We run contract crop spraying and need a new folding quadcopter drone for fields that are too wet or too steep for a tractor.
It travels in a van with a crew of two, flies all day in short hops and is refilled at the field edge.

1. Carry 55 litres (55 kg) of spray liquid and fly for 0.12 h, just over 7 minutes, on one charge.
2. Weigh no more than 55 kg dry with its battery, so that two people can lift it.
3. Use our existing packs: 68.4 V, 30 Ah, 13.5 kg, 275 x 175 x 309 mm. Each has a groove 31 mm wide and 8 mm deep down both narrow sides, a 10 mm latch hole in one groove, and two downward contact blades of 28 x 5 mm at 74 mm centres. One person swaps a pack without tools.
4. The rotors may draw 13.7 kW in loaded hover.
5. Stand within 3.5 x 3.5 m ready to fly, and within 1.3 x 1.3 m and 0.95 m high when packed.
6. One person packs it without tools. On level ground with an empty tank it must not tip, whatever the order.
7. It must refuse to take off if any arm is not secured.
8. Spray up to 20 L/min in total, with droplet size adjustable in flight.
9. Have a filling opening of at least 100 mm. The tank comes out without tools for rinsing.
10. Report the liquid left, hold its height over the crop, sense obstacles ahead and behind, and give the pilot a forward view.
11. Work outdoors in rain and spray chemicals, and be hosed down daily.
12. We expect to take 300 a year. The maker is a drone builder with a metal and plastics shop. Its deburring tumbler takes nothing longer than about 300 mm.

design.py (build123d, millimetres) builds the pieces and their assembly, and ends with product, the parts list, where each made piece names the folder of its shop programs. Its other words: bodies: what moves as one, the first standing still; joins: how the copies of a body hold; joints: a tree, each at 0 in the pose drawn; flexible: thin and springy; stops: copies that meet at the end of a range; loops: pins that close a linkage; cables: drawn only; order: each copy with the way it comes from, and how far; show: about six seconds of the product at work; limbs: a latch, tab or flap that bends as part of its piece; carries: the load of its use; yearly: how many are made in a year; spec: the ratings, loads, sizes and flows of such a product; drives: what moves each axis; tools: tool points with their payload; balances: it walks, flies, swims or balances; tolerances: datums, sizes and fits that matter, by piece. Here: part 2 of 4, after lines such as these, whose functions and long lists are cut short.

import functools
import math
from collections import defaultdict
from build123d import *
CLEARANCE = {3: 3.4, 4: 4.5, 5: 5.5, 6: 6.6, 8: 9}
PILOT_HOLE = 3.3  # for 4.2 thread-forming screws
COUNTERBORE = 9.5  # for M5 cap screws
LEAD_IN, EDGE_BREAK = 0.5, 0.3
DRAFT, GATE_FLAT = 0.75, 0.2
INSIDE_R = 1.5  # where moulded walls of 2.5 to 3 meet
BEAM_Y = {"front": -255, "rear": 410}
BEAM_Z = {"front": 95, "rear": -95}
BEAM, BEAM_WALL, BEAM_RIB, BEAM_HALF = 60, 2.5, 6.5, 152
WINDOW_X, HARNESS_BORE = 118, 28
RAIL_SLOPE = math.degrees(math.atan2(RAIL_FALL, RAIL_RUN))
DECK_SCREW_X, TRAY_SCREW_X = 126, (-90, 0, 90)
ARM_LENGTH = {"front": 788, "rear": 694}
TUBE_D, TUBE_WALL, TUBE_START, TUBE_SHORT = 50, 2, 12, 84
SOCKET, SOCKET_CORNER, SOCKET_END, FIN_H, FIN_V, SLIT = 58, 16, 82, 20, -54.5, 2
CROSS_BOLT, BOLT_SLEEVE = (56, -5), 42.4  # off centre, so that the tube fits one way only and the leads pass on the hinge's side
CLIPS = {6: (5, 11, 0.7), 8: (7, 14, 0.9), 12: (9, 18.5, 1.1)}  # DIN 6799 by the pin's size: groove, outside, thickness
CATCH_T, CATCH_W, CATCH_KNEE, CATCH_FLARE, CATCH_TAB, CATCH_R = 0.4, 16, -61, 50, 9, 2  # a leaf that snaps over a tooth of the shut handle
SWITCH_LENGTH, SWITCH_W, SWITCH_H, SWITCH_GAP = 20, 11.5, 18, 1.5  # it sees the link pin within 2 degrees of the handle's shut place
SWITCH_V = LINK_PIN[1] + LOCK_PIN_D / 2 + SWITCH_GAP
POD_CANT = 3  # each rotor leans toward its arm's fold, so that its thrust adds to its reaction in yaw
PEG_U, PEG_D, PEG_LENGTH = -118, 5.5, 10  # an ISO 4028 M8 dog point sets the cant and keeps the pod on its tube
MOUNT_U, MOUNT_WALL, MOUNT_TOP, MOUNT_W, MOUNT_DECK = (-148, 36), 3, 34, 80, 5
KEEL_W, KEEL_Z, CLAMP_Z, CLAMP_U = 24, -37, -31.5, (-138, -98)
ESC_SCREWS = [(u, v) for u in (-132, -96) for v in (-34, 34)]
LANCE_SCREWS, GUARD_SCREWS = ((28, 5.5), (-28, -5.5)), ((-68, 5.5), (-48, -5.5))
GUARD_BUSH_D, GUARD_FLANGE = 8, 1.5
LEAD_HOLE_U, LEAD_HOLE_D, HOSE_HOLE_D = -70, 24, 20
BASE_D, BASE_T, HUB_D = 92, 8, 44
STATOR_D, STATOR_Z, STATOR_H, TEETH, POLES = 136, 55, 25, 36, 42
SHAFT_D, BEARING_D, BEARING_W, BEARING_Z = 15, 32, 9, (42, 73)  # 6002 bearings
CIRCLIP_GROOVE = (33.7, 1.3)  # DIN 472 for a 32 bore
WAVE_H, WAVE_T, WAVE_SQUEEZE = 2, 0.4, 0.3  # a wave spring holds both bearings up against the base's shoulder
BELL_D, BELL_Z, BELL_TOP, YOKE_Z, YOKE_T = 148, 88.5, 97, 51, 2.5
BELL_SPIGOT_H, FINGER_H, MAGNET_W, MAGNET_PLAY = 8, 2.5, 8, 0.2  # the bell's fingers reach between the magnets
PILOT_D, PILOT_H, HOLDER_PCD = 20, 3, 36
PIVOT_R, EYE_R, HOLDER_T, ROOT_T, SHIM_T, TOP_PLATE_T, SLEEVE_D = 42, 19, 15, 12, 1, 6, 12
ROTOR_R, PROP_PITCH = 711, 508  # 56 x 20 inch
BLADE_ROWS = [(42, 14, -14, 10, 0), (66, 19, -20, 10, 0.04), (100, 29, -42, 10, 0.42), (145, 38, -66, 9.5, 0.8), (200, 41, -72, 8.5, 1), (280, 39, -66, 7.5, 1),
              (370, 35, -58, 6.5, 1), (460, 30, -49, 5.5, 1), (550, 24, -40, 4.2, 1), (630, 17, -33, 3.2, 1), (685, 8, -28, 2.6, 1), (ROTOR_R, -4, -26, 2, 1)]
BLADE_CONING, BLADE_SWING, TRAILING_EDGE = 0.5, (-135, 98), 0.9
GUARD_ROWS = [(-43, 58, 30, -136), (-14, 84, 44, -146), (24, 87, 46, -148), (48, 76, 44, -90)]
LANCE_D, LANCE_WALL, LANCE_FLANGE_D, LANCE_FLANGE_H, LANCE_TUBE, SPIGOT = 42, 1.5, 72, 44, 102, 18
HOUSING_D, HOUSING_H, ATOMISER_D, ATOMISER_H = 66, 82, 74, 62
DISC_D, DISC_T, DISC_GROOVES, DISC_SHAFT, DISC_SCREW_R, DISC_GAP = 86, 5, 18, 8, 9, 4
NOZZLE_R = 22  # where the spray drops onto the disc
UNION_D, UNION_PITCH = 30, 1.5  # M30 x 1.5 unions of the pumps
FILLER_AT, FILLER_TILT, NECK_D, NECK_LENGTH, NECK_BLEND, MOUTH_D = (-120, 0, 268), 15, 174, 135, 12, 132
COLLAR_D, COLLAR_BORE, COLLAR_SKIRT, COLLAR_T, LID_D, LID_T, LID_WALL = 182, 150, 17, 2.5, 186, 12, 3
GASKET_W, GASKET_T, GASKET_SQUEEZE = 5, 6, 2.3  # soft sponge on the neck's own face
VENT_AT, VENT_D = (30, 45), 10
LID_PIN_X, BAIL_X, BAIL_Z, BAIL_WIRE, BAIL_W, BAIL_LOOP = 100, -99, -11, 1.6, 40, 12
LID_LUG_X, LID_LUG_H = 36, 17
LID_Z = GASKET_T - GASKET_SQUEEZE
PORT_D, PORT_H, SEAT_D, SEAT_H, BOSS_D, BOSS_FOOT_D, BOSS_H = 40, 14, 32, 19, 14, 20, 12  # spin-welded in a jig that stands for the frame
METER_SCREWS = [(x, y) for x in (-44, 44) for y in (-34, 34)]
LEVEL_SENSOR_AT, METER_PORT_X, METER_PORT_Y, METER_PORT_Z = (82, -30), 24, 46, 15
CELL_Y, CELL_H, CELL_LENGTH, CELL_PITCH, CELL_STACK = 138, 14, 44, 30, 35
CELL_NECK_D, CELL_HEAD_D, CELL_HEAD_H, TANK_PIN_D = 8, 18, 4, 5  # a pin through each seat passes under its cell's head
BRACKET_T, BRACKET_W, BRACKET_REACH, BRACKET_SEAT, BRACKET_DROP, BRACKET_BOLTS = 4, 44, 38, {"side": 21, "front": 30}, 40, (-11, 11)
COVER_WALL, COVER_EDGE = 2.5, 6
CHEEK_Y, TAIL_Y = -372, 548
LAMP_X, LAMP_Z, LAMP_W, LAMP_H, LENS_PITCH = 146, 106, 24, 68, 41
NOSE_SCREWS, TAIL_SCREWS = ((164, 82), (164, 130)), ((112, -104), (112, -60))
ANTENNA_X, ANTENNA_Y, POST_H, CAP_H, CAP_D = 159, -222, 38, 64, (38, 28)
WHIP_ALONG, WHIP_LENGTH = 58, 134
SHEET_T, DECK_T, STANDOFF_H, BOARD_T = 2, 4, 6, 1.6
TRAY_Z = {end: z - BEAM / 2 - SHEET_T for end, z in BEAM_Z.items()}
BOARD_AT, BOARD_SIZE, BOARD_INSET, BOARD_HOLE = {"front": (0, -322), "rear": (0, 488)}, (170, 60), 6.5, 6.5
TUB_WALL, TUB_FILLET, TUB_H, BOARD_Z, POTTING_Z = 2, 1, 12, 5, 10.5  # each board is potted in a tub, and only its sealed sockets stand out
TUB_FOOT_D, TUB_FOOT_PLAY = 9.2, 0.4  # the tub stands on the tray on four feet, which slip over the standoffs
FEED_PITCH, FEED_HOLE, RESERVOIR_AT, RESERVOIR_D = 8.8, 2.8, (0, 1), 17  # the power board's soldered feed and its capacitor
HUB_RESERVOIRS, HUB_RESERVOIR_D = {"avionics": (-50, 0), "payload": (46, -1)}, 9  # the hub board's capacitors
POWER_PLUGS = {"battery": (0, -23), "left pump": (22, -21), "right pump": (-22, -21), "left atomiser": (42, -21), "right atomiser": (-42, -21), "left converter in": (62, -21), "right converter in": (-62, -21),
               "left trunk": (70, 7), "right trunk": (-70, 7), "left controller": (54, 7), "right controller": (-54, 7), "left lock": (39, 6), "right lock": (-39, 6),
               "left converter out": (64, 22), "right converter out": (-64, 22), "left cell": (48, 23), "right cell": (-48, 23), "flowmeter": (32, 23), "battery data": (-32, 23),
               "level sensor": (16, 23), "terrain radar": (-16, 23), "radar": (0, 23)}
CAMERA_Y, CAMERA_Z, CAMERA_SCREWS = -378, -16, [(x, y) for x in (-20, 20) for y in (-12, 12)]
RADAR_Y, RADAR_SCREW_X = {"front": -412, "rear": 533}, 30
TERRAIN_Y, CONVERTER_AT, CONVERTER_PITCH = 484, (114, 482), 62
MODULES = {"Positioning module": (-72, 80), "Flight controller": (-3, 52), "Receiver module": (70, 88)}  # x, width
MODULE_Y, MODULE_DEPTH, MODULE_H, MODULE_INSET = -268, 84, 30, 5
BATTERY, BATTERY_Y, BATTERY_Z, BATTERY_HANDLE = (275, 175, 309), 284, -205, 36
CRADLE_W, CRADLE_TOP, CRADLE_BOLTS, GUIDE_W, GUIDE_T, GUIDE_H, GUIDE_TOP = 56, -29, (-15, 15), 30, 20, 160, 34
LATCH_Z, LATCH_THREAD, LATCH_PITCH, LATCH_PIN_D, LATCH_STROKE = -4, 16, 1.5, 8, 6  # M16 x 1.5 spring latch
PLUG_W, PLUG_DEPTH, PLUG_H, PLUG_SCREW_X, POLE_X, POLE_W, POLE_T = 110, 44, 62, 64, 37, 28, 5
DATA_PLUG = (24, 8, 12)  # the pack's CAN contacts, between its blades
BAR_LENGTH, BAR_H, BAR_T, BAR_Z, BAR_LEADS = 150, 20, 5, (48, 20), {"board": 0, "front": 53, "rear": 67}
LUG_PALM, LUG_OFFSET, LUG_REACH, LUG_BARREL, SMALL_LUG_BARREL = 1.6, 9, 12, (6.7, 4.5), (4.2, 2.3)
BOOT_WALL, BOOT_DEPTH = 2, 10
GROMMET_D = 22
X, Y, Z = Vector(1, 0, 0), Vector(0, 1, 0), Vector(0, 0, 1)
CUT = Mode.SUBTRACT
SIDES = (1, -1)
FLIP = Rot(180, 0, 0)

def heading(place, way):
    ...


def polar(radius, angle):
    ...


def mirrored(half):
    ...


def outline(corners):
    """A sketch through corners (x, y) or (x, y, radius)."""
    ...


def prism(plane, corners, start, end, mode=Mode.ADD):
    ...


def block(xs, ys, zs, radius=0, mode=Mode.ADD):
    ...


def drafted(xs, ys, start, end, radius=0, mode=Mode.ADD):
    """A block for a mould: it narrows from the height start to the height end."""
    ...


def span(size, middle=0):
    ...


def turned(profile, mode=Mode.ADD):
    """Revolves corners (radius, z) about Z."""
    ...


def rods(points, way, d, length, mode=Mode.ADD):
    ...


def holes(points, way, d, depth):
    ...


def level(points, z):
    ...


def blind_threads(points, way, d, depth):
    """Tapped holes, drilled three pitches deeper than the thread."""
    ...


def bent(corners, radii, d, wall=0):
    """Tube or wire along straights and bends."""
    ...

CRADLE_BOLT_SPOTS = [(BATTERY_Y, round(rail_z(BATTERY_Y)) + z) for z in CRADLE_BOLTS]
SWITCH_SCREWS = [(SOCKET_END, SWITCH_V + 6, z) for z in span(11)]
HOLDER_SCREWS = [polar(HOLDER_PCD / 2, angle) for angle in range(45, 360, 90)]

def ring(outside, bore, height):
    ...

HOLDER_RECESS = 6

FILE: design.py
def make_blade_holder():
    with BuildPart() as holder:
        with BuildSketch():
            add(outline([(PIVOT_R, 0), (0, 7), (-PIVOT_R, 0), (0, -7)]))
            offset(amount=EYE_R)
        extrude(amount=HOLDER_T)
        holes([(0, 0, 0)], Z, PILOT_D, HOLDER_T)
        holes(mirrored([(PIVOT_R, 0, 0)]), Z, 8, HOLDER_T)
        holes(level(HOLDER_SCREWS, 0), Z, CLEARANCE[5], HOLDER_T)
        holes(level(HOLDER_SCREWS, HOLDER_T), -Z, COUNTERBORE, HOLDER_RECESS)
    return holder.part


def make_blade_plate():
    with BuildPart() as plate:
        with BuildSketch() as bone:
            Rectangle(2 * PIVOT_R, 24)
            with Locations(*mirrored([(PIVOT_R, 0)])):
                Circle(EYE_R)
            fillet([v for v in bone.vertices() if abs(v.Y) > 1], 15)
        extrude(amount=TOP_PLATE_T)
        holes(mirrored([(PIVOT_R, 0, 0)]), Z, 8.4, TOP_PLATE_T)
    return plate.part


# ---------------------------------------------------------------- lances
SPIGOT_R, LANCE_PAD = LANCE_D / 2 - LANCE_WALL - 0.35, 4


def flange_skin():
    r, neck, foot = LANCE_FLANGE_D / 2, LANCE_D / 2 + 2, -LANCE_FLANGE_H
    with BuildPart() as skin:
        turned([(0, 0), (r, 0), (r - 0.3, -12, 6), (neck + 0.2, foot + 6, 10), (neck, foot), (SPIGOT_R + 0.1, foot), (SPIGOT_R - 0.1, foot - SPIGOT + 1), (SPIGOT_R - 1, foot - SPIGOT), (0, foot - SPIGOT)])
    return skin.part


def flange_pockets():
    """The recesses for the screws' heads."""
    with BuildPart() as pockets:
        with Locations(*level(LANCE_SCREWS, -LANCE_FLANGE_H)):
            Cone(5.2, 4.6, LANCE_FLANGE_H - LANCE_PAD, align=(Align.CENTER, Align.CENTER, Align.MIN))
    return pockets.part


def flange_blank():
    r, bore, foot = LANCE_FLANGE_D / 2 - 3, SPIGOT_R - 4, -LANCE_FLANGE_H
    with BuildPart() as flange:
        add(flange_skin())
        turned([(0, 0), (r, 0), (r - 0.3, -11, 3), (bore + 2.5, foot + 3), (bore + 0.3, foot + 1), (bore, foot - SPIGOT), (0, foot - SPIGOT)], CUT)
        for hand, (u, v) in zip(SIDES, LANCE_SCREWS):
            drafted(span(20, u + hand * 2.6), span(14.6, v), foot, 0)
            drafted(span(14), span(8, hand * (bore - 2.7)), foot - SPIGOT, foot - 2)  # a double wall gives the screw two diameters of thread
            drafted(span(8), span(2.2, hand * (bore - 1.6)), foot - 1, foot - SPIGOT, mode=CUT)
        add(flange_skin(), mode=Mode.INTERSECT)
        add(flange_pockets(), mode=CUT)
        holes(level(LANCE_SCREWS, 0), -Z, CLEARANCE[5], LANCE_PAD)
    return flange.part


def make_lance_flange():
    with BuildPart() as flange:
        add(flange_blank())
        holes([(0, LANCE_D, -LANCE_FLANGE_H - SPIGOT / 2)], -Y, PILOT_HOLE, 2 * LANCE_D)
    return flange.part


def make_lance_tube():
    with BuildPart() as tube:
        add(ring(LANCE_D, LANCE_D - 2 * LANCE_WALL, LANCE_TUBE))
        holes([(0, LANCE_D, z) for z in (SPIGOT / 2, LANCE_TUBE - SPIGOT / 2)], -Y, CLEARANCE[4], 2 * LANCE_D)
    return tube.part


NECK_R = 23


def housing_hollow():
    r, neck, bore = HOUSING_D / 2 - 3, SPIGOT - HOUSING_H, SPIGOT_R - 4
    with BuildPart() as hollow:
        turned([(0, SPIGOT), (bore, SPIGOT), (bore, -2), (NECK_R - 2, -4), (r, -17, 9), (r, neck + 15, 9), (SPIGOT_R, neck + 1), (SPIGOT_R, -HOUSING_H), (0, -HOUSING_H)])
    return hollow.part


def make_valve_housing():
    """One of two like shells."""
    r, neck = HOUSING_D / 2, SPIGOT - HOUSING_H
    with BuildPart() as shell:
        turned([(0, SPIGOT), (SPIGOT_R - 4, SPIGOT), (SPIGOT_R + 0.1, SPIGOT - 1), (SPIGOT_R + 0.1, 0), (NECK_R, -0.3), (r, -16, 12), (r, neck + 14, 12), (NECK_R, neck, 6), (NECK_R, 0.3 - HOUSING_H),
                (SPIGOT_R, -HOUSING_H), (0, -HOUSING_H)])
        add(housing_hollow(), mode=CUT)
        split(bisect_by=Plane.ZX)
        add(Solid.make_cone(4.2, 4.4, 6, Plane((0, SPIGOT_R - 8.8, SPIGOT / 2), z_dir=Y)))
        holes([(0, 0, SPIGOT / 2)], Y, PILOT_HOLE, LANCE_D)
        holes([(0, 0, SPIGOT / 2 - HOUSING_H)], Y, CLEARANCE[4], LANCE_D)
    return shell.part


GROOVE_START, GROOVE_W, GROOVE_DEPTH = 18, 3, 2


def disc_blank():
    return ring(DISC_D, DISC_SHAFT + 0.1, DISC_T)


def make_atomiser_disc():
    with BuildPart() as disc:
        add(disc_blank())
        with BuildSketch(Plane.XY.offset(DISC_T)), PolarLocations(DISC_D / 2, DISC_GROOVES):
            SlotCenterToCenter(DISC_D - 2 * GROOVE_START, GROOVE_W)
        extrude(amount=-GROOVE_DEPTH, mode=CUT)
        holes(mirrored([(DISC_SCREW_R, 0, 0)]), Z, CLEARANCE[3], DISC_T)
    return disc.part


# ---------------------------------------------------------------- tank fittings
LID_KNUCKLE, LUG_T, LID_PIN_D = 50, 4, 4
LID_PRESSED, LID_OPEN = -0.3, 214  # pressed down to free the bail; lying back on the tank
LUG_SLANT = [(COLLAR_D / 2 + 1, -COLLAR_SKIRT), (LID_PIN_X + 6, 0)]  # clears the open lid's rim


def collar_hollow():
    with BuildPart() as hollow:
        turned([(0, -COLLAR_SKIRT), (NECK_D / 2 + 0.7, -COLLAR_SKIRT), (NECK_D / 2 + 0.3, 0), (COLLAR_BORE / 2 + 0.1, 0), (COLLAR_BORE / 2, COLLAR_T), (0, COLLAR_T)])
    return hollow.part


def collar_blank():
    r, top, foot = COLLAR_D / 2, COLLAR_T, -COLLAR_SKIRT
    with BuildPart() as collar:
        for hand in SIDES:
            drafted((r - 9, LID_PIN_X + 7), span(LUG_T + 0.5, hand * (LID_KNUCKLE + LUG_T + 1) / 2), foot, LID_Z + 6)
        prism(Plane.XZ, [(r - 9, foot), *LUG_SLANT, (LID_PIN_X + 5.5, LID_Z + 5.5, 5), (LID_PIN_X - 5.5, LID_Z + 5.5, 5), (LID_PIN_X - 6, top - 1), (r - 9, top - 1)], -r, r, Mode.INTERSECT)
        turned([(0, foot), (r + 0.1, foot), (r - 0.3, top, 2), (0, top)])
        for y in span(BAIL_W - 9 - LUG_T):
            drafted((BAIL_X - 4, 3 - r), span(LUG_T, y), foot, BAIL_Z + 5)
        add(collar_hollow(), mode=CUT)
    return collar.part


def make_filler_collar():
    with BuildPart() as collar:
        add(collar_blank())
        holes([(LID_PIN_X, COLLAR_D / 2, LID_Z)], -Y, LID_PIN_D - 0.05, COLLAR_D)
        holes([(BAIL_X, BAIL_W, BAIL_Z)], -Y, BAIL_WIRE + 0.4, 2 * BAIL_W)
    return collar.part


LID_TAB, LID_NIB = LID_Z + 6, 0.7  # the gasket lifts the nib in front of the bail
LID_RIB_H, LID_CROSS_RIB, LID_DISH = LID_T - 1, 2, LID_D / 2 - LID_WALL


def lid_pockets():
    """The six fields between rim and ribs, rounded at their floors and corners."""
    floor, top = LID_Z + LID_WALL, LID_Z + LID_RIB_H
    with BuildPart() as pockets:
        turned([(0, floor), (LID_DISH - 0.5, floor), (LID_DISH - 0.1, top), (0, top)])
        for y in span(LID_KNUCKLE - LUG_T):
            drafted(span(LID_D), span(LID_WALL, y), LID_Z, LID_Z + LID_T, mode=CUT)
        drafted(span(LID_CROSS_RIB), span(LID_D), LID_Z, LID_Z + LID_T, mode=CUT)
    return [field.fillet(INSIDE_R, field.edges().filter_by_position(Axis.Z, floor - 1, top - 1)) for field in pockets.solids()]


def lid_blank():
    r, top, floor, rib = LID_D / 2, LID_Z + LID_T, LID_Z + LID_WALL, LID_Z + LID_RIB_H
    with BuildPart() as lid:
        for y in span(LID_KNUCKLE - LUG_T):
            drafted((4.5 - r, LID_PIN_X - 8), span(LID_WALL, y), LID_Z, LID_Z + LID_LUG_H)
            block((r - 8, LID_PIN_X), span(LUG_T, y), (LID_Z, LID_Z + 5))
        prism(Plane.XZ, [(-r, rib), (LID_LUG_X - 8, rib), (LID_LUG_X, LID_Z + LID_LUG_H), (-r, LID_Z + LID_LUG_H)], -r, r, CUT)  # the ribs stay high toward the hinge
        turned([(0, LID_Z), (r, LID_Z), (r - 0.5, top, 1.5), (LID_DISH, top, 0.5), (LID_DISH - 0.1, rib), (0, rib)])
        add(lid_pockets(), mode=CUT)
        prism(Plane.XZ, [(2 - r, LID_Z), (2 - r, LID_TAB), (BAIL_X - 0.3, LID_TAB), (BAIL_X - 1.6, LID_TAB + LID_NIB), (BAIL_X - 5, LID_TAB - 1.5), (BAIL_X - 5, LID_Z)], *span(BAIL_W - 10))
        drafted((BAIL_X - 6, -r), span(BAIL_W - 10 - 2 * LUG_T), top, floor, INSIDE_R, CUT)
        fillet(lid.edges(Select.LAST).filter_by(Axis.X).group_by(Axis.Z)[0], LUG_T / 4)
        rods([(LID_PIN_X, y - LUG_T / 2, LID_Z) for y in span(LID_KNUCKLE - LUG_T)], Y, 10, LUG_T)
        split(bisect_by=Plane.ZX.offset(r - GATE_FLAT), keep=Keep.BOTTOM)
        holes([(*VENT_AT, LID_Z)], Z, VENT_D, LID_WALL)
    return lid.part


def make_filler_lid():
    with BuildPart() as lid:
        add(lid_blank())
        holes([(LID_PIN_X, -LID_KNUCKLE / 2, LID_Z)], Y, LID_PIN_D + 0.3, LID_KNUCKLE)
    return lid.part


def bail_path():
    """The bar lies on the lid's tab, and its middle rises as a loop for the thumb."""
    bar = LID_TAB + BAIL_WIRE / 2 - BAIL_Z
    side = [(2, 0), (BAIL_W / 2, 0), (BAIL_W / 2, bar), (BAIL_LOOP / 2, bar), (BAIL_LOOP / 2, bar + BAIL_LOOP)]
    return [Vector(0, y, z) for y, z in mirrored(side)], [4] * 8


def make_lid_bail():
    return bent(*bail_path(), BAIL_WIRE)


def make_filler_gasket():
    return ring(MOUTH_D + 4 + 2 * GASKET_W, MOUTH_D + 4, GASKET_T)


def make_tank_port():
    return ring(PORT_D, UNION_D, PORT_H)


SEAT_FLOOR, SEAT_BORE, SEAT_MOUTH, SEAT_CONE = 3, CELL_HEAD_D + 2, 30, 6
TANK_PIN = (8, SEAT_FLOOR + CELL_HEAD_H + TANK_PIN_D / 2 + 0.5)


def seat_blank():
    with BuildPart() as seat:
        turned([(0, 0), (SEAT_D / 2, 0), (SEAT_D / 2, SEAT_H), (SEAT_MOUTH / 2, SEAT_H), (SEAT_BORE / 2, SEAT_H - SEAT_CONE), (SEAT_BORE / 2, SEAT_FLOOR), (0, SEAT_FLOOR)])
    return seat.part


def make_tank_seat():
    with BuildPart() as seat:
        add(seat_blank())
        holes([(SEAT_D / 2, *TANK_PIN)], -X, TANK_PIN_D + 0.1, SEAT_D)
    return seat.part


def make_tank_boss():
    with BuildPart() as boss:
        turned([(0, 0), (BOSS_FOOT_D / 2, 0), (BOSS_FOOT_D / 2, 2), (BOSS_D / 2, 5), (BOSS_D / 2, BOSS_H), (0, BOSS_H)])
        holes([(0, 0, BOSS_H)], -Z, PILOT_HOLE, BOSS_H - 2.5)
    return boss.part


# ---------------------------------------------------------------- sheet metal and small frame parts
def angle_section(along, up, t):
    """Two legs from an outer corner at the origin, bent at one thickness."""
    a, u = math.copysign(t, along), math.copysign(t, up)
    return [(0, 0, 2 * t), (along, 0), (along, u), (a, u, t), (a, up), (0, up)]


def cut_edges(sheet):
    """The square edges round a bent sheet's outline, on both its faces."""
    normals = defaultdict(list)
    for face in sheet.faces():
        for edge in face.edges():
            normals[edge].append(face.normal_at(edge @ 0.5))
    return [edge for edge, (a, b) in normals.items() if abs(a.dot(b)) < 0.01 and abs(edge.length - SHEET_T) > 0.001]


CELL_SCREWS = [(0, y) for y in span(CELL_PITCH)]


def make_cell_bracket():
    with BuildPart() as bracket:
        prism(Plane.XZ, angle_section(-BRACKET_REACH, -BRACKET_DROP - 9, BRACKET_T), *span(BRACKET_W))
        holes([(0, y, -BRACKET_DROP) for y in BRACKET_BOLTS], -X, CLEARANCE[5], BRACKET_T)
        holes([(-seat, y, 0) for seat in BRACKET_SEAT.values() for _, y in CELL_SCREWS], -Z, 5, BRACKET_T)
    return bracket.part


def corner_screws(at, size, inset):
    return [(x, y) for x in span(size[0] - 2 * inset, at[0]) for y in span(size[1] - 2 * inset, at[1])]


def board_screws(at=(0, 0)):
    return corner_screws(at, BOARD_SIZE, BOARD_INSET)


CONVERTER_SCREWS = mirrored([(CONVERTER_AT[0], y) for y in span(CONVERTER_PITCH, CONVERTER_AT[1])])
LAMP_SCREWS = [(LAMP_X, z) for z in span(LENS_PITCH, LAMP_Z)]
TRUNK_HOLE, FEEDER_HOLE = {"front": (104, -300), "rear": (52, 452)}, {"front": (130, -322), "rear": (152, 484)}
STANDOFF_D, CLINCH_D = 4.2, 5.4
# Each tray: half of its floor; its tabs (x from, x to, outer face, top); holes in the floor and in the tabs, by diameter
TRAYS = {
    "front": dict(floor=[(148, -228, 5), (148, -306, 3), (171, -306, 5), (171, -360), (70, -360), (70, -356, 1.5), (66, -356, 1.5), (60, -426, 8)], tab=(70, 171, CHEEK_Y + COVER_WALL, 148),
                  holes={CLEARANCE[5]: [(x, BEAM_Y["front"]) for x in TRAY_SCREW_X], STANDOFF_D: board_screws(BOARD_AT["front"]), GROMMET_D: mirrored([TRUNK_HOLE["front"], FEEDER_HOLE["front"]]),
                         CLINCH_D: [(x, CAMERA_Y + y) for x, y in CAMERA_SCREWS], CLEARANCE[4]: mirrored([(RADAR_SCREW_X, RADAR_Y["front"])])},
                  tab_holes={CLINCH_D: NOSE_SCREWS, CLEARANCE[3]: LAMP_SCREWS, 8: [(LAMP_X, LAMP_Z)]}),
    "rear": dict(floor=[(148, 392, 5), (148, 462, 3), (171, 462, 5), (171, 502, 8), (128, 536), (96, 536), (96, 532, 1.5), (92, 532, 1.5), (92, 543, 3)], tab=(96, 128, TAIL_Y - COVER_WALL, -48),
                 holes={CLEARANCE[5]: [(x, BEAM_Y["rear"]) for x in TRAY_SCREW_X], STANDOFF_D: board_screws(BOARD_AT["rear"]), GROMMET_D: mirrored([TRUNK_HOLE["rear"], FEEDER_HOLE["rear"]]), CLINCH_D: CONVERTER_SCREWS,
                        CLEARANCE[4]: mirrored([(RADAR_SCREW_X, RADAR_Y["rear"]), (RADAR_SCREW_X, TERRAIN_Y)])},
                 tab_holes={CLINCH_D: TAIL_SCREWS}),
}


def tray(end):
    sizes, z = TRAYS[end], TRAY_Z[end]
    x0, x1, face, top = sizes["tab"]
    inward = -math.copysign(1, face)
    with BuildPart() as part:
        prism(Plane.XY, mirrored(sizes["floor"]), z, z + SHEET_T)
        for start in (x0, -x1):
            prism(Plane.YZ, [(face + p[0], z + p[1], *p[2:]) for p in angle_section(inward * 12, top - z, SHEET_T)], start, start + x1 - x0)
        chamfer(cut_edges(part), EDGE_BREAK)
        for d, points in sizes["holes"].items():
            holes(level(points, z), Z, d, SHEET_T)
        for d, points in sizes["tab_holes"].items():
            holes([(x, face, height) for x, height in mirrored(points)], Y * inward, d, SHEET_T)
    return part.part


def make_front_tray():
    return tray("front")


def make_rear_tray():
    return tray("rear")


def module_screws(name):
    return corner_screws((MODULES[name][0], MODULE_Y), (MODULES[name][1], MODULE_DEPTH), MODULE_INSET)


def make_avionics_deck():
    with BuildPart() as deck:
        prism(Plane.XY, mirrored([(118, -224, 4), (DECK_SCREW_X + 10, -240, 6), (DECK_SCREW_X + 10, -270, 6), (118, -288, 6), (118, -314, 4)]), 0, DECK_T)
        for name, (x, width) in MODULES.items():
            block(span(width - 24, x), span(MODULE_DEPTH - 24, MODULE_Y), (0, DECK_T), 6, CUT)
            holes(level(module_screws(name), 0), Z, 3, DECK_T)
        holes(mirrored([(DECK_SCREW_X, BEAM_Y["front"], 0)]), Z, CLEARANCE[5], DECK_T)
    return deck.part


def make_battery_cradle():
    t, floor = SHEET_T, BATTERY_Z - SHEET_T
    with BuildPart() as cradle:
        prism(Plane.XZ, mirrored([(BEAM_HALF, floor, 2 * t), (BEAM_HALF, CRADLE_TOP), (BEAM_HALF - t, CRADLE_TOP), (BEAM_HALF - t, BATTERY_Z, t)]), *span(CRADLE_W))
        chamfer(cut_edges(cradle), EDGE_BREAK)
        holes([(BEAM_HALF, 0, z) for _, z in CRADLE_BOLT_SPOTS], -X, CLEARANCE[5], 2 * BEAM_HALF)
    return cradle.part


GUIDE_LEAD, GUIDE_TIP, GUIDE_TAPER = 30, 4, 28  # the tips find the pack's slots from 10 fore or aft
GUIDE_FACE = mirrored([(GUIDE_TIP / 2, 0), (GUIDE_W / 2, -GUIDE_TAPER), (GUIDE_W / 2, -GUIDE_H)])


def make_battery_guide():
    with BuildPart() as guide:
        prism(Plane.XZ, [(0, 0), (-GUIDE_T, -GUIDE_T * math.tan(math.radians(GUIDE_LEAD))), (-GUIDE_T, -GUIDE_H), (0, -GUIDE_H)], *span(GUIDE_W))
        prism(Plane.YZ, GUIDE_FACE, -GUIDE_T, 0, Mode.INTERSECT)
        holes([(0, 0, z - GUIDE_TOP) for _, z in CRADLE_BOLT_SPOTS], -X, 5, GUIDE_T)
        holes([(0, 0, LATCH_Z - GUIDE_TOP)], -X, LATCH_THREAD, GUIDE_T)
    return guide.part


def make_bus_bar():
    with BuildPart() as bar:
        block(span(BAR_LENGTH), span(BAR_H), (0, BAR_T), 3)
        holes(mirrored([(POLE_X, 0, 0)]), Z, CLEARANCE[6], BAR_T)
        holes(mirrored([(x, 0, 0) for x in BAR_LEADS.values()]), Z, 5, BAR_T)
    return bar.part


def boot_hollow():
    with BuildPart() as hollow:
        with BuildSketch():
            RectangleRounded(BAR_LENGTH - 0.4, BAR_H - 0.4, 2.8)
        extrude(amount=BOOT_DEPTH, taper=3)
    return hollow.part


def make_bar_boot():
    """Stretched over a bus bar, it covers the screws and seals round the lugs' barrels."""
    with BuildPart() as boot:
        drafted(span(BAR_LENGTH + 2 * BOOT_WALL), (-BAR_H / 2 - BOOT_WALL, LUG_OFFSET + LUG_BARREL[0] / 2 + BOOT_WALL), 0, BOOT_DEPTH + BOOT_WALL, 4)
        add(boot_hollow(), mode=CUT)
        for x in BAR_LEADS.values():
            holes(mirrored([(x, LUG_OFFSET, BAR_T)]), Z, (LUG_BARREL if x else SMALL_LUG_BARREL)[0] - 0.2, BOOT_DEPTH)
    return boot.part


POST_LIP, COAX_R, COAX_HOLE = 6, 13.2, 4.5  # the hole passes an MMCX plug


def make_antenna_post():
    r, taper = CAP_D[0] / 2 - 2.05, (CAP_D[0] - CAP_D[1]) / 2 / CAP_H
    with BuildPart() as post:
        turned([(0, -10), (2.4, -10), (3, -9.4), (3, -2), (2.3, -2), (2.3, 0), (8, 0), (8, POST_H - 14), (CAP_D[0] / 2, POST_H - 2), (CAP_D[0] / 2, POST_H), (r, POST_H), (r - taper * POST_LIP, POST_H + POST_LIP), (0, POST_H + POST_LIP)])
        blind_threads([(0, 0, POST_H + POST_LIP)], -Z, 6, 10)
        holes([(0, -COAX_R, POST_H + POST_LIP)], -Z, COAX_HOLE, 18)
    return post.part


CAMERA_HALF, CAMERA_CHEEK, CAMERA_WALL, CAMERA_LEDGE_R, GIMBAL_SCREW_Y = 33, 4, 2.5, 0.4, 8
CAMERA_FLOOR, CAMERA_TOP = 31, TRAY_Z["front"] - CAMERA_Z


def camera_hollow():
    with BuildPart() as hollow:
        drafted(span(2 * CAMERA_HALF - 2), span(49), CAMERA_TOP, CAMERA_FLOOR + CAMERA_WALL, 3.5)
        fillet(hollow.edges().group_by(Axis.Z)[0], INSIDE_R)
    return hollow.part


def camera_blank():
    seat = CAMERA_HALF - CAMERA_CHEEK
    with BuildPart() as mount:
        for hand in SIDES:
            drafted(span(CAMERA_CHEEK + 0.6, hand * (seat + CAMERA_CHEEK / 2 + 0.1)), span(44), CAMERA_FLOOR, -17)
        prism(Plane.YZ, [(-20, CAMERA_FLOOR), (-16, -16, 14), (16, -16, 14), (20, CAMERA_FLOOR)], -50, 50, Mode.INTERSECT)
        drafted(span(2 * CAMERA_HALF + 3), span(54), CAMERA_TOP, CAMERA_FLOOR, 6)
        for x, radius in ((seat, INSIDE_R), (CAMERA_HALF, CAMERA_LEDGE_R)):  # the cheeks' roots, inside and outside
            fillet([mount.edges().sort_by_distance((hand * x, 0, CAMERA_FLOOR))[0] for hand in SIDES], radius)
        add(camera_hollow(), mode=CUT)
        with Locations(*level(CAMERA_SCREWS, CAMERA_FLOOR)):
            Cone(4.7, 4.2, CAMERA_TOP - CAMERA_FLOOR, align=(Align.CENTER, Align.CENTER, Align.MIN))
            fillet(mount.edges(Select.LAST).group_by(Axis.Z)[0], INSIDE_R)
            Cone(CLEARANCE[4] / 2, CLEARANCE[4] / 2 + 0.5, CAMERA_TOP - CAMERA_FLOOR, align=(Align.CENTER, Align.CENTER, Align.MIN), mode=CUT)
    return mount.part


def make_camera_mount():
    with BuildPart() as mount:
        add(camera_blank())
        holes([(CAMERA_HALF + 1, y, 0) for y in span(2 * GIMBAL_SCREW_Y)], -X, CLEARANCE[3], CAMERA_CHEEK + 2)
    return mount.part


def tub_hollow(top):
    with BuildPart() as hollow:
        drafted(*(span(size + 2) for size in BOARD_SIZE), TUB_H, TUB_WALL, 1.5)
        fillet(hollow.edges().group_by(Axis.Z)[0], TUB_FILLET)
        split(bisect_by=Plane.XY.offset(top), keep=Keep.BOTTOM)
    return hollow.part


def tub_posts():
    """The board lies on their shoulders, and the tub's screws pass through them."""
    r, foot = BOARD_HOLE / 2 - 0.2, BOARD_HOLE / 2 + 1.5 + TUB_FILLET
    with BuildPart() as post:
        turned([(0, TUB_WALL / 2), (foot, TUB_WALL / 2), (foot, TUB_WALL), (r + 1.1, TUB_WALL, TUB_FILLET), (r + 1, BOARD_Z), (r, BOARD_Z), (r - 0.15, TUB_H), (0, TUB_H)])
    return [Pos(at) * post.part for at in board_screws()]


def tub_feet():
    r, root, sole = TUB_FOOT_D / 2, TUB_FOOT_D / 2 + 0.5 + TUB_FILLET, SHEET_T - STANDOFF_H
    with BuildPart() as foot:
        turned([(0, sole), (r, sole), (r + 0.1, 0, TUB_FILLET), (root, 0), (root, TUB_WALL / 2), (0, TUB_WALL / 2)])
    return [Pos(at) * foot.part for at in board_screws()]


def make_board_tub():
    bore, rise = STANDOFF_D / 2 + TUB_FOOT_PLAY, STANDOFF_H - SHEET_T
    with BuildPart() as tub:
        drafted(*(span(size + 2 + 2 * TUB_WALL) for size in BOARD_SIZE), TUB_H, 0, 1.5 + TUB_WALL)
        fillet(tub.edges().group_by(Axis.Z)[0], TUB_FILLET + TUB_WALL)
        add(tub_hollow(TUB_H + 1), mode=CUT)
        add(tub_posts())
        add(tub_feet())
        with Locations(*level(board_screws(), -rise)):
            Cone(bore + 0.1, bore, rise + TUB_FOOT_PLAY, align=(Align.CENTER, Align.CENTER, Align.MIN), mode=CUT)
        with Locations(*level(board_screws(), TUB_H / 2)):
            Cone(CLEARANCE[3] / 2 + 0.2, CLEARANCE[3] / 2, TUB_H, mode=CUT)
    return tub.part


def potting(capacitors, d):
    with BuildPart() as resin:
        add(tub_hollow(POTTING_Z))
        add(tub_posts(), mode=CUT)
        block(*map(span, BOARD_SIZE), (BOARD_Z, BOARD_Z + BOARD_T), mode=CUT)
        for x, y in capacitors:
            block(span(d, x), span(d, y), (BOARD_Z, POTTING_Z), mode=CUT)
    return resin.part  # the room of the sockets and small parts is left out


def make_hub_potting():
    return potting(HUB_RESERVOIRS.values(), HUB_RESERVOIR_D)


def make_power_potting():
    return potting([RESERVOIR_AT], RESERVOIR_D)


def bare_board():
    with BuildPart() as board:
        block(*map(span, BOARD_SIZE), (0, BOARD_T))
        holes(level(board_screws(), 0), Z, BOARD_HOLE, BOARD_T)
    return board.part


def make_hub_board():
    return bare_board()

def make_power_board():
    x, y = POWER_PLUGS["battery"]
    with BuildPart() as board:
        add(bare_board())
        holes([(at, y, 0) for at in span(FEED_PITCH, x)], Z, FEED_HOLE, BOARD_T)
    return board.part


# ---------------------------------------------------------------- bought units, to their outside sizes
def pod_turn(upright):
    return Rot(90 - (90 + POD_CANT) * upright, 0, 0)


def arm_tube(end):
    with BuildPart() as tube:
        length = ARM_LENGTH[end] - TUBE_SHORT - TUBE_START
        rods([(TUBE_START, 0, 0)], X, TUBE_D, length)
        holes([(TUBE_START, 0, 0)], X, TUBE_D - 2 * TUBE_WALL, length)
        holes([(*CROSS_BOLT, TUBE_D)], -Z, CLEARANCE[5], 2 * TUBE_D)
        for upright in SIDES:  # one peg hole for the left arm, one for the right
            holes([(ARM_LENGTH[end] + PEG_U, 0, 0)], heading(pod_turn(upright), Z), PEG_D, TUBE_D)
    return tube.part


def make_front_arm_tube():
    return arm_tube("front")


def make_rear_arm_tube():
    return arm_tube("rear")


def blade_section(row, hand):
    """Points of the upper face, the camber line and the lower face, from the leading to the trailing edge."""
    radius, lead, trail, thick, share = row
    slope, chord = share * PROP_PITCH / (2 * math.pi * radius), lead - trail
    rise = (radius - PIVOT_R) * math.tan(math.radians(BLADE_CONING)) * share
    lines = []
    for face in (1, 0, -1):
        line = []
        for t in (0, 0.03, 0.12, 0.3, 0.55, 0.8, 0.95, 1):
            y, body = lead - t * chord, 2 * math.sqrt(t * (1 - t)) * (1 + share * (0.25 - 0.7 * t))
            line.append(Vector(radius - PIVOT_R, hand * y, rise + y * slope + share * 0.14 * chord * t * (1 - t) + face * (body * thick + t * TRAILING_EDGE) / 2))
        lines.append(line)
    return lines


def blade_curve(points):
    return Edge.make_spline(points, parameters=[0, 0.06, 0.17, 0.34, 0.56, 0.78, 0.93, 1])


def blade(hand):
    sections = [blade_section(row, hand) for row in BLADE_ROWS]
    with BuildPart() as part:
        add(Solid.make_loft([Wire([blade_curve(upper), Edge.make_line(upper[-1], lower[-1]), blade_curve(lower)]) for upper, _, lower in sections]))
        turned([(0, -ROOT_T / 2), (EYE_R, -ROOT_T / 2, 0.5), (EYE_R, ROOT_T / 2, 0.5), (0, ROOT_T / 2)])
        holes([(0, 0, -ROOT_T / 2)], Z, SLEEVE_D + 0.2, ROOT_T)
    return part.part


def make_blade_ccw():
    return blade(1)


def make_blade_cw():
    return blade(-1)


COIL_R, COIL_OVER, TOOTH_W = (51, 64), 4, 4.4


def make_stator():
    with BuildPart() as stator:
        with BuildSketch(Plane.XY.offset(STATOR_Z)):
            Circle(STATOR_D / 2)
            Circle(STATOR_D / 2 - 2.5, mode=CUT)
            with PolarLocations(STATOR_D / 2, TEETH, 180 / TEETH):
                Rectangle(8, 2.5, mode=CUT)
            Circle(COIL_R[0] - 1)
            Circle(COIL_R[0] - 7, mode=CUT)
            with PolarLocations(sum(COIL_R) / 2, TEETH):
                Rectangle(18, TOOTH_W)
            with PolarLocations(35, 6):
                Rectangle(22, 5)
            Circle(HUB_D / 2 + 4)
            Circle(HUB_D / 2, mode=CUT)
        extrude(amount=STATOR_H)
    return stator.part


def make_stator_winding():
    with BuildPart() as coil:
        block(COIL_R, span(8.4), (STATOR_Z - COIL_OVER + 1, STATOR_Z + STATOR_H + COIL_OVER))
        block(COIL_R, span(TOOTH_W), (STATOR_Z, STATOR_Z + STATOR_H), mode=CUT)
    with BuildPart() as winding:
        turned([(r, STATOR_Z - COIL_OVER + z) for r, z in ((COIL_R[0] + 1, 0), (COIL_R[1] - 1, 0), (COIL_R[1] - 1, 2), (COIL_R[0] + 1, 2))])
        with PolarLocations(0, TEETH):
            add(coil.part)
    return winding.part


def make_magnet_ring():
    with BuildPart() as rotor:
        add(Pos(0, 0, YOKE_Z) * ring(BELL_D, BELL_D - 2 * YOKE_T, BELL_Z - YOKE_Z))
        with BuildSketch(Plane.XY.offset(STATOR_Z)), PolarLocations(STATOR_D / 2 + 2.3, POLES):
            Rectangle(3.6, MAGNET_W)
        extrude(amount=STATOR_H)
    return rotor.part


ESC_NOSE_H = 10


def make_speed_controller():
    with BuildPart() as esc:
        prism(Plane.YZ, mirrored([(39, MOUNT_TOP), (39, MOUNT_TOP + 14, 2), (30, MOUNT_TOP + 31, 3)]), MOUNT_U[0] + 2, -80)
        block((-82, -52), span(44), (MOUNT_TOP, MOUNT_TOP + ESC_NOSE_H), 4)
        with Locations((-113, 0, MOUNT_TOP + 31)), GridLocations(7, 0, 8, 1):
            Box(4, 80, 14, mode=CUT)
        holes(level(ESC_SCREWS, MOUNT_TOP), Z, 5, 9)
    return esc.part


def make_navigation_lamp():
    with BuildPart() as lamp:
        turned([(0, 0), (LANCE_FLANGE_D / 2, 0), (LANCE_FLANGE_D / 2, -LANCE_PAD, 1), (22, -LANCE_PAD), (18, -LANCE_PAD - 4, 4), (0, -LANCE_PAD - 4)])
        holes(level(LANCE_SCREWS, 0), -Z, CLEARANCE[5], LANCE_PAD)
    return lamp.part


def make_lock_switch():
    start = SOCKET_END + CATCH_T
    with BuildPart() as switch:
        block((start, start + SWITCH_LENGTH), (SWITCH_V, SWITCH_V + SWITCH_W), span(SWITCH_H))
        holes(SWITCH_SCREWS, X, CLEARANCE[3], CATCH_T + SWITCH_LENGTH)
    return switch.part


def make_inline(d, length):
    """A mated pair of plugs, or a fuse holder, in the run of a lead."""
    r = d / 2
    half = [(0, 0), (r - 1.5, 0), (r, 7), (r, length / 2 - 1), (r - 0.5, length / 2 - 0.5)]
    with BuildPart() as body:
        turned([*half, *((radius, length - z) for radius, z in half[::-1])])
    return body.part


def make_atomiser_motor():
    r = ATOMISER_D / 2
    with BuildPart() as case:
        turned([(0, SPIGOT - 1), (SPIGOT_R, SPIGOT - 1, 1), (SPIGOT_R, 0), (r - 6, 0), (r, -8, 5), (r, 10 - ATOMISER_H, 4), (r - 8, -ATOMISER_H), (0, -ATOMISER_H)])
        for z in (-18, -42):
            turned([(r - 1, z), (r + 1, z), (r + 1, z - 2), (r - 1, z - 2)], CUT)
        holes([(0, 0, SPIGOT - 1)], -Z, 10, 10)
        holes([(0, 0, SPIGOT)], -Z, 6, SPIGOT + 11)  # the spray passes the windings on its way to the disc
        holes([(0, 0, -8)], X, 5, NOZZLE_R)
        holes([(NOZZLE_R, 0, -5)], -Z, 6, ATOMISER_H)
        holes([(0, 0, -ATOMISER_H)], Z, 28.1, 42)
        for hand in SIDES:
            holes([(0, hand * SPIGOT_R, SPIGOT / 2)], -Y * hand, 4, 9)
    return case.part


def make_atomiser_rotor():
    with BuildPart() as rotor:
        turned([(0, 42), (14, 42), (14, -DISC_GAP), (DISC_SHAFT / 2, -DISC_GAP), (DISC_SHAFT / 2, -DISC_GAP - 4, 0.5), (0, -DISC_GAP - 4)])
        holes(mirrored([(DISC_SCREW_R, 0, -DISC_GAP)]), Z, 3, 7)
    return rotor.part


VALVE_H = 52


def make_drip_valve():
    with BuildPart() as valve:
        turned([(3, -9), (5, -9), (5, 0), (13, 0, 2), (13, 32, 3), (7, 34), (7, VALVE_H), (3, VALVE_H)])
    return valve.part


PUMP_DROP, PUMP_LENGTH, PUMP_OUTLET = 9, 96, (38, 28)


def make_pump():
    """Along z from the port's face, y up."""
    with BuildPart() as pump:
        rods([(0, 0, 2 - PORT_H)], Z, UNION_D, PORT_H)
        with BuildSketch():
            RegularPolygon(23, 12)
        extrude(amount=14)
        rods([(0, -PUMP_DROP, 14)], Z, 62, 30)
        rods([(0, -PUMP_DROP, 44)], Z, 52, 12)
        rods([(0, -PUMP_DROP, 56)], Z, 42, PUMP_LENGTH - 56)
        fillet(pump.edges().filter_by(GeomType.CIRCLE).group_by(Axis.Z)[-1], 6)
        rods([(x, y - PUMP_DROP, 18) for x, y in (polar(31, angle) for angle in range(45, 360, 90))], Z, 9, 24)
        rods([(-PUMP_OUTLET[0], -PUMP_DROP, PUMP_OUTLET[1])], X, 16, 2 * PUMP_OUTLET[0])  # an outlet on each side; the unused one is capped
        holes([(-PUMP_OUTLET[0], -PUMP_DROP, PUMP_OUTLET[1])], X, 8, 2 * PUMP_OUTLET[0])
        holes([(0, 0, -PORT_H)], Z, 18, PORT_H + 22)
        holes([(0, -PUMP_DROP, 20)], Z, 50, 16)
        holes([(0, -PUMP_DROP, 36)], Z, 20.1, 48)
    return pump.part


def make_pump_cap():
    with BuildPart() as cap:
        turned([(0, -5), (4, -5), (4, 0), (8, 0), (8, 4, 1), (0, 4)])
    return cap.part


def make_pump_impeller():
    with BuildPart() as impeller:
        turned([(0, 32), (22, 32), (22, 35), (10, 35), (10, 84), (0, 84)])
        with Locations((0, 0, 27.5)), PolarLocations(14, 6):
            Box(14, 2, 9, rotation=(0, 0, 25))
    return impeller.part


EAR_T = 4.5


def make_flowmeter():
    with BuildPart() as meter:
        block(span(92), span(54), (0, 30), 6)
        for x in (-28, 0, 28):
            block(span(22, x), span(42), (29, 30), 4, CUT)
        for x, y in METER_SCREWS:
            block(span(11, x), span(20, y - math.copysign(4, y)), (0, EAR_T), 3)
        rods(mirrored([(METER_PORT_X, -METER_PORT_Y, METER_PORT_Z)]), Y, 22, 2 * METER_PORT_Y)
        holes(mirrored([(METER_PORT_X, -METER_PORT_Y, METER_PORT_Z)]), Y, 8, 2 * METER_PORT_Y)
        holes(level(METER_SCREWS, 0), Z, CLEARANCE[4], EAR_T)
    return meter.part


def make_level_sensor():
    with BuildPart() as sensor:
        block(span(16), (-8, 36), (0, EAR_T), 4)
        rods([(0, 24, EAR_T)], -Z, 26, EAR_T + BOSS_H - 1)
        holes([(0, 0, 0)], Z, CLEARANCE[4], EAR_T)
    return sensor.part


CELL_FOOT = 6


def make_load_cell():
    top = CELL_STACK - SEAT_FLOOR
    with BuildPart() as cell:
        block(span(24), span(CELL_LENGTH), (0, CELL_H), 3)
        turned([(0, CELL_H), (CELL_NECK_D / 2, CELL_H), (CELL_NECK_D / 2, top - CELL_HEAD_H), (CELL_HEAD_D / 2, top - CELL_HEAD_H), (CELL_HEAD_D / 2, top, 1.5), (0, top)])
        holes(level(CELL_SCREWS, 0), Z, CLEARANCE[5], CELL_H)
        holes(level(CELL_SCREWS, CELL_FOOT), Z, 10.5, CELL_H - CELL_FOOT)
    return cell.part


def make_tank_pin():
    r = TANK_PIN_D / 2 - 0.02
    with BuildPart() as pin:
        turned([(0, -SEAT_D - 5), (r, -SEAT_D - 5, 1), (r, 0), (5.5, 0), (4, 14), (7, 18), (7, 22, 1), (2.5, 22), (2.5, 25, 1), (0, 25)])
        with Locations(*((0, y, 0.9 - SEAT_D) for y in span(TANK_PIN_D - 1.5))):
            Sphere(1.25)
    return pin.part


def make_battery():
    width, depth, height = BATTERY
    top, plug, plug_y = height - BATTERY_HANDLE, BEAM_Z["rear"] + BEAM / 2 + PLUG_H - BATTERY_Z, BEAM_Y["rear"] - BATTERY_Y
    with BuildPart() as pack:
        block(span(width), span(depth), (0, top), 14)
        chamfer(pack.edges().group_by(Axis.Z)[-1], 5)
        with Locations((0, 0, top / 2 - 22)), GridLocations(20, depth, 12, 2):
            Box(11, 6, top - 80, mode=CUT)
        with GridLocations(2 * (BEAM_HALF - SHEET_T), 0, 2, 1):
            Box(2 * GUIDE_T + 1, GUIDE_W + 1, 2 * (top - 40), mode=CUT)
        holes([(width / 2, 0, LATCH_Z - BATTERY_Z)], -X, LATCH_PIN_D + 2, 16)  # the latch's pocket
        prism(Plane.XZ, mirrored([(70, height, 14), (92, top), (74, top), (62, height - 12, 6)]), *span(28))
        prism(Plane.YZ, [(depth / 2 - 5, plug + 1), (plug_y + 20, plug + 1), (plug_y + 20, plug + 34, 6), (depth / 2 - 5, plug + 58)], *span(PLUG_W))
        block(span(DATA_PLUG[0]), span(DATA_PLUG[1], plug_y), (plug - DATA_PLUG[2], plug + 1), 2)
        with BuildSketch(Plane.XY.offset(top - 30)):  # the lid's seam
            Rectangle(width, depth)
            RectangleRounded(width - 2, depth - 2, 13, mode=CUT)
            Rectangle(PLUG_W, depth, align=(Align.CENTER, Align.MIN), mode=CUT)
        extrude(amount=1.5, mode=CUT)
        lid_screws = level(corner_screws((0, 0), (width, depth), 18), top - 3)
        holes(lid_screws, Z, 10, 3)
        rods(lid_screws, Z, 7, 2)
        rods([(0, -depth / 4, top)], Z, 18, 2)  # power button
    return pack.part


def make_battery_terminal():
    with BuildPart() as terminal:
        block(span(POLE_W), span(POLE_T), (PLUG_H - 20, PLUG_H + 1))
        chamfer(terminal.edges().group_by(Axis.Z)[0], 1)
    return terminal.part


CONTACT_SCREWS = [(POLE_X * hand, PLUG_DEPTH / 2, z) for hand, z in zip(SIDES, BAR_Z)]
INSULATED_SCREWS = [(-x, y, z) for x, y, z in CONTACT_SCREWS]


def socket_contact(pole, slotted=True):
    """A jaw for the battery's blade, with a tail to its bus bar."""
    x, z = POLE_X * SIDES[pole], BAR_Z[pole]
    with BuildPart() as contact:
        prism(Plane.YZ, [(-6, PLUG_H), (-6, z - 10), (PLUG_DEPTH / 2, z - 10), (PLUG_DEPTH / 2, z + 10), (6, z + 10), (6, PLUG_H)], *span(POLE_W + 2, x))
        if slotted:
            block(span(POLE_W + 2, x), span(POLE_T), (PLUG_H - 21, PLUG_H), mode=CUT)
            holes([CONTACT_SCREWS[pole]], -Y, 6, 10)
    return contact.part


def make_plus_contact():
    return socket_contact(0)


def make_minus_contact():
    return socket_contact(1)


def make_battery_socket():
    with BuildPart() as socket:
        block(span(PLUG_W), span(PLUG_DEPTH - 3), (0, PLUG_H), 4)
        rods(INSULATED_SCREWS, -Y, 16, 2)
        block(span(2 * PLUG_SCREW_X + 16), span(22), (0, 6), 4)
        add([socket_contact(pole, slotted=False) for pole in (0, 1)], mode=CUT)
        holes(mirrored([(PLUG_SCREW_X, 0, 0)]), Z, CLEARANCE[5], 6)
        holes(INSULATED_SCREWS, -Y, 6, 10)
        block(span(DATA_PLUG[0] + 1), span(DATA_PLUG[1] + 1), (PLUG_H - DATA_PLUG[2] - 1, PLUG_H), 2, CUT)
    return socket.part


def make_cable_lug(barrel, bore):
    with BuildPart() as lug:
        add(ring(10, 5.3, LUG_PALM))
        block(span(barrel + 1), (3, LUG_OFFSET), (0, LUG_PALM))
        rods([(0, LUG_OFFSET, 0)], Z, barrel, LUG_REACH)
        holes([(0, LUG_OFFSET, LUG_REACH)], -Z, bore, 8)
    return lug.part


LATCH_HEAD, LATCH_GUIDE = 6, 8


def make_latch_body():
    with BuildPart() as body:
        with BuildSketch():
            RegularPolygon(9.5, 6, major_radius=False)
        extrude(amount=LATCH_HEAD)
        rods([(0, 0, 0)], -Z, LATCH_THREAD, GUIDE_T)
        holes([(0, 0, LATCH_HEAD)], -Z, 4.1, GUIDE_T)
        holes([(0, 0, -GUIDE_T)], Z, LATCH_PIN_D + 0.1, LATCH_GUIDE + LATCH_STROKE)
    return body.part


def make_latch_pin():
    r, tip, shoulder = LATCH_PIN_D / 2, -GUIDE_T - LATCH_STROKE, LATCH_GUIDE - GUIDE_T
    with BuildPart() as pin:
        turned([(0, tip), (r - LEAD_IN, tip), (r, tip + LEAD_IN), (r, shoulder), (2, shoulder), (2, LATCH_HEAD), (7, LATCH_HEAD), (7, 15, 3), (12.5, 18, 1), (12.5, 25, 4), (0, 25)])
        prism(Plane.XZ, [(1 - r, tip), (r, tip), (r, -GUIDE_T)], -r, r, CUT)  # the sinking pack pushes the pin back by this bevel
    return pin.part


def make_vent_valve():
    r = VENT_D / 2
    with BuildPart() as valve:
        turned([(r - 1.5, -2), (r - 0.5, -2), (r + 0.7, 0), (r, 0), (r, LID_WALL), (r + 3, LID_WALL), (r + 3, LID_WALL + 3, 1.5), (r - 1.5, LID_WALL + 3)])
    return valve.part


CONVERTER_H = 17


def make_converter():
    with BuildPart() as converter:
        block(span(46), span(50), (0, CONVERTER_H), 3)
        block(span(20), span(CONVERTER_PITCH + 10), (0, 4), 3)
        with Locations((0, 0, CONVERTER_H)), GridLocations(6, 0, 7, 1):
            Box(3, 50, 8, mode=CUT)
        holes([(0, y, 0) for y in span(CONVERTER_PITCH)], Z, CLEARANCE[4], 4)
    return converter.part


def module(name):
    x, width = MODULES[name]
    with BuildPart() as case:
        block(span(width, x), span(MODULE_DEPTH, MODULE_Y), (0, MODULE_H), 4)
        chamfer(case.edges().group_by(Axis.Z)[-1], 3)
        with Locations(*((x, MODULE_Y + hand * 24, MODULE_H) for hand in SIDES)), GridLocations(0, 5, 1, 4):
            Box(width, 2.5, 5, mode=CUT)
        holes(level(module_screws(name), 0), Z, CLEARANCE[3], MODULE_H)
        holes(level(module_screws(name), MODULE_FOOT), Z, 12, MODULE_H)
    return case.part


MODULE_FOOT = 6.6


def make_positioning_module():
    return module("Positioning module")


def make_flight_controller():
    return module("Flight controller")


def make_receiver_module():
    return module("Receiver module")


def make_obstacle_radar():
    with BuildPart() as radar:
        block(span(86), span(22), (0, 68), 5)
        fillet(radar.edges().group_by(Axis.Z)[-1], 3)
        holes(mirrored([(RADAR_SCREW_X, 0, 0)]), Z, 4, 10)
    return radar.part


def make_terrain_radar():
    with BuildPart() as radar:
        block(span(74), span(40), (0, 50), 5)
        block(span(80), span(68), (50, 96), 8)
        fillet(radar.edges().group_by(Axis.Z)[-1], 5)
        holes(mirrored([(RADAR_SCREW_X, 0, 0)]), Z, 4, 10)
    return radar.part


def make_headlamp():
    with BuildPart() as lamp:
        with BuildSketch():
            SlotOverall(LAMP_H, LAMP_W, rotation=90)
        extrude(amount=7)
        holes([(0, y, 7) for y in span(LENS_PITCH)], -Z, 16, 2)
        holes([(0, y, 0) for y in span(LENS_PITCH)], Z, 3, 4.6)
    return lamp.part


def make_headlamp_lens():
    with BuildPart() as lens:
        turned([(0, 0), (8, 0), (8, 2), (4, 4, 5), (0, 4)])
    return lens.part


def make_gnss_antenna():
    with BuildPart() as antenna:
        turned([(0, -8), (3, -8), (3, 0), (11.5, 0), (11.5, 50, 3), (0, 50)])
    return antenna.part


def make_whip_antenna():
    """Its knuckle is set so that the whip hangs straight down from the sloping rail."""
    with BuildPart() as whip:
        turned([(0, 12), (3, 12), (3, 0), (7, 0), (7, -16, 3), (0, -16)])
        rods([(0, 0, -11)], heading(Rot(RAIL_SLOPE, 0, 0), -Z), 9, WHIP_LENGTH - 11)
    return whip.part


GIMBAL_X = (21, CAMERA_HALF - CAMERA_CHEEK)


def make_gimbal_motor():
    with BuildPart() as motor:
        rods([(GIMBAL_X[0], 0, 0)], X, 28, GIMBAL_X[1] - GIMBAL_X[0])
        holes([(GIMBAL_X[0], 0, 0)], X, 8.1, 6)
        holes([(GIMBAL_X[1], hand * GIMBAL_SCREW_Y, 0) for hand in SIDES], -X, 3, 7)
    return motor.part


def make_camera():
    with BuildPart() as camera:
        prism(Plane.YZ, [(-20, -20, 8), (20, -20, 14), (20, 20, 14), (-20, 20, 8)], -26, GIMBAL_X[0] - 0.3)
        rods([(0, 0, 0)], X, 8, GIMBAL_X[0] + 6)
        rods([(-2, -20, 0)], -Y, 22, 6)
        holes([(-2, -26, 0)], Y, 16, 1.5)
    return camera.part


# ---------------------------------------------------------------- standard parts
HEADS = {"ISO4762": {3: (5.5, 3, 2.5), 4: (7, 4, 3), 5: (8.5, 5, 4), 8: (13, 8, 6)}, "ISO7380": {3: (5.7, 1.65, 2), 4: (7.6, 2.2, 2.5), 5: (9.5, 2.75, 3), 6: (10.5, 3.3, 4)}, "TAPPING": {4.2: (8, 3.4, 2.5)}}


def make_screw(standard, d, length):
    across, high, key = HEADS[standard][d]
    crown = [(across / 2, 0.9 * high), (0.45 * across, high)] if standard == "ISO4762" else [(across / 2, 0.2 * high), (0.42 * across, 0.6 * high), (0.25 * across, high)]
    with BuildPart() as screw:
        turned([(0, -length), (0.38 * d, -length), (d / 2, 0.12 * d - length), (d / 2, 0), (across / 2, 0), *crown, (0, high)])
        with BuildSketch(Plane.XY.offset(high)):
            RegularPolygon(key / 2, 6, major_radius=False)
        extrude(amount=-0.55 * high, mode=CUT)
    return screw.part


def make_lock_nut(d):
    flats, hexagon, height = {4: (7, 3.2, 5), 5: (8, 4.7, 6.2)}[d]
    with BuildPart() as nut:
        with BuildSketch():
            RegularPolygon(flats / 2, 6, major_radius=False)
        extrude(amount=hexagon)
        rods([(0, 0, 0)], Z, flats - 0.8, height)
        holes([(0, 0, 0)], Z, d, height)
    return nut.part


def make_dowel(d, length):
    with BuildPart() as pin:
        rods([(0, 0, 0)], Z, d, length)
        chamfer(pin.edges().filter_by(GeomType.CIRCLE), d / 10)
    return pin.part


def make_clevis_pin(d, grip, play=0.04):
    r, (root, _, clip) = (d - play) / 2, CLIPS[d]
    with BuildPart() as pin:
        turned([(0, 2), (r + 2, 2, 0.5), (r + 2, 0), (r, 0), (r, -grip - clip - 1.8, 0.5), (0, -grip - clip - 1.8)])
        turned([(root / 2, -grip), (d, -grip), (d, -grip - clip - 0.1), (root / 2, -grip - clip - 0.1)], CUT)
    return pin.part


def make_pod_set_screw():
    with BuildPart() as peg:
        turned([(0, -TUBE_WALL), (PEG_D / 2 - 0.05, -TUBE_WALL), (PEG_D / 2 - 0.05, 0), (3.4, 0), (4, 0.6), (4, PEG_LENGTH - TUBE_WALL), (0, PEG_LENGTH - TUBE_WALL)])
        with BuildSketch(Plane.XY.offset(PEG_LENGTH - TUBE_WALL)):
            RegularPolygon(2, 6, major_radius=False)
        extrude(amount=-4, mode=CUT)
    return peg.part


def make_e_clip(root, outside, t):
    with BuildPart() as clip:
        add(ring(outside, root, t))
        block((0, outside), span(0.84 * root), (0, t), mode=CUT)
    return clip.part


def make_wave_spring():
    """Three waves with a gap, drawn a little higher than its room."""
    rise = (WAVE_H + WAVE_SQUEEZE - WAVE_T) / 2
    with BuildPart() as spring:
        for angle in range(5, 356, 10):
            with BuildSketch(Plane.XZ.rotated((0, 0, angle))), Locations((BEARING_D / 2 - 1.6, WAVE_T / 2 + rise + polar(rise, 3 * angle)[0])):
                Rectangle(2.6, WAVE_T)
        loft()
    return spring.part


def make_circlip():
    with BuildPart() as clip:
        add(ring(CIRCLIP_GROOVE[0], 27.5, 1.2))
        block((0, 20), span(8), (0, 1.2), mode=CUT)
    return clip.part


def make_grommet():
    r, lip = GROMMET_D / 2, 1
    with BuildPart() as grommet:
        turned([(r - 2, -1.5), (r + lip, -1.5), (r + lip, 0), (r, 0), (r, SHEET_T), (r + lip, SHEET_T), (r + lip, SHEET_T + 1.5), (r - 2, SHEET_T + 1.5)])
    return grommet.part


def flanged_bush(bore, outside, length, flange_d, flange):
    with BuildPart() as bush:
        turned([(bore / 2, -length), (outside / 2 - LEAD_IN, -length), (outside / 2, LEAD_IN - length), (outside / 2, 0), (flange_d / 2, 0), (flange_d / 2, flange, 0.5), (bore / 2, flange, 0.5)])
    return bush.part


def make_cable_bush():
    return flanged_bush(HARNESS_BORE - 3, HARNESS_BORE + 0.4, 8, HARNESS_BORE + 4, 1.5)


def make_tube_bush():
    bore = TUBE_D - 2 * TUBE_WALL
    return flanged_bush(bore - 4, bore + 0.4, 10, TUBE_D - 0.5, 4)


def make_hose_bush():
    return flanged_bush(HOSE_HOLE_D - 1.4, HOSE_HOLE_D + 0.4, 12, KEEL_W - 1, 1.5)


def make_guard_bush():
    return flanged_bush(5.3, GUARD_BUSH_D, KEEL_Z - GUARD_ROWS[0][0], 18, GUARD_FLANGE)


def make_clinch_nut():
    with BuildPart() as nut:
        turned([(2, -0.9), (CLINCH_D / 2, -0.9), (CLINCH_D / 2, 0), (3.95, 0), (3.95, 2), (2, 2)])
    return nut.part


# ---------------------------------------------------------------- where each copy goes, in the order of assembly
PLACES, BODIES = defaultdict(list), defaultdict(list, frame=[])
ORDER, JOINS, JOINTS, LIMBS, LOOPS, STOPS, DRIVES = [], [], [], [], [], [], []
# Each arm: its beam, the turn that carries the front left corner there, and 1 where that leaves it upright (these rotors turn clockwise)
CORNERS = {"front left": ("front", Rot(0, 0, 0), 1), "front right": ("front", Rot(0, 180, 0), -1), "rear left": ("rear", FLIP, -1), "rear right": ("rear", Rot(0, 0, 180), 1)}
HERE = Location()
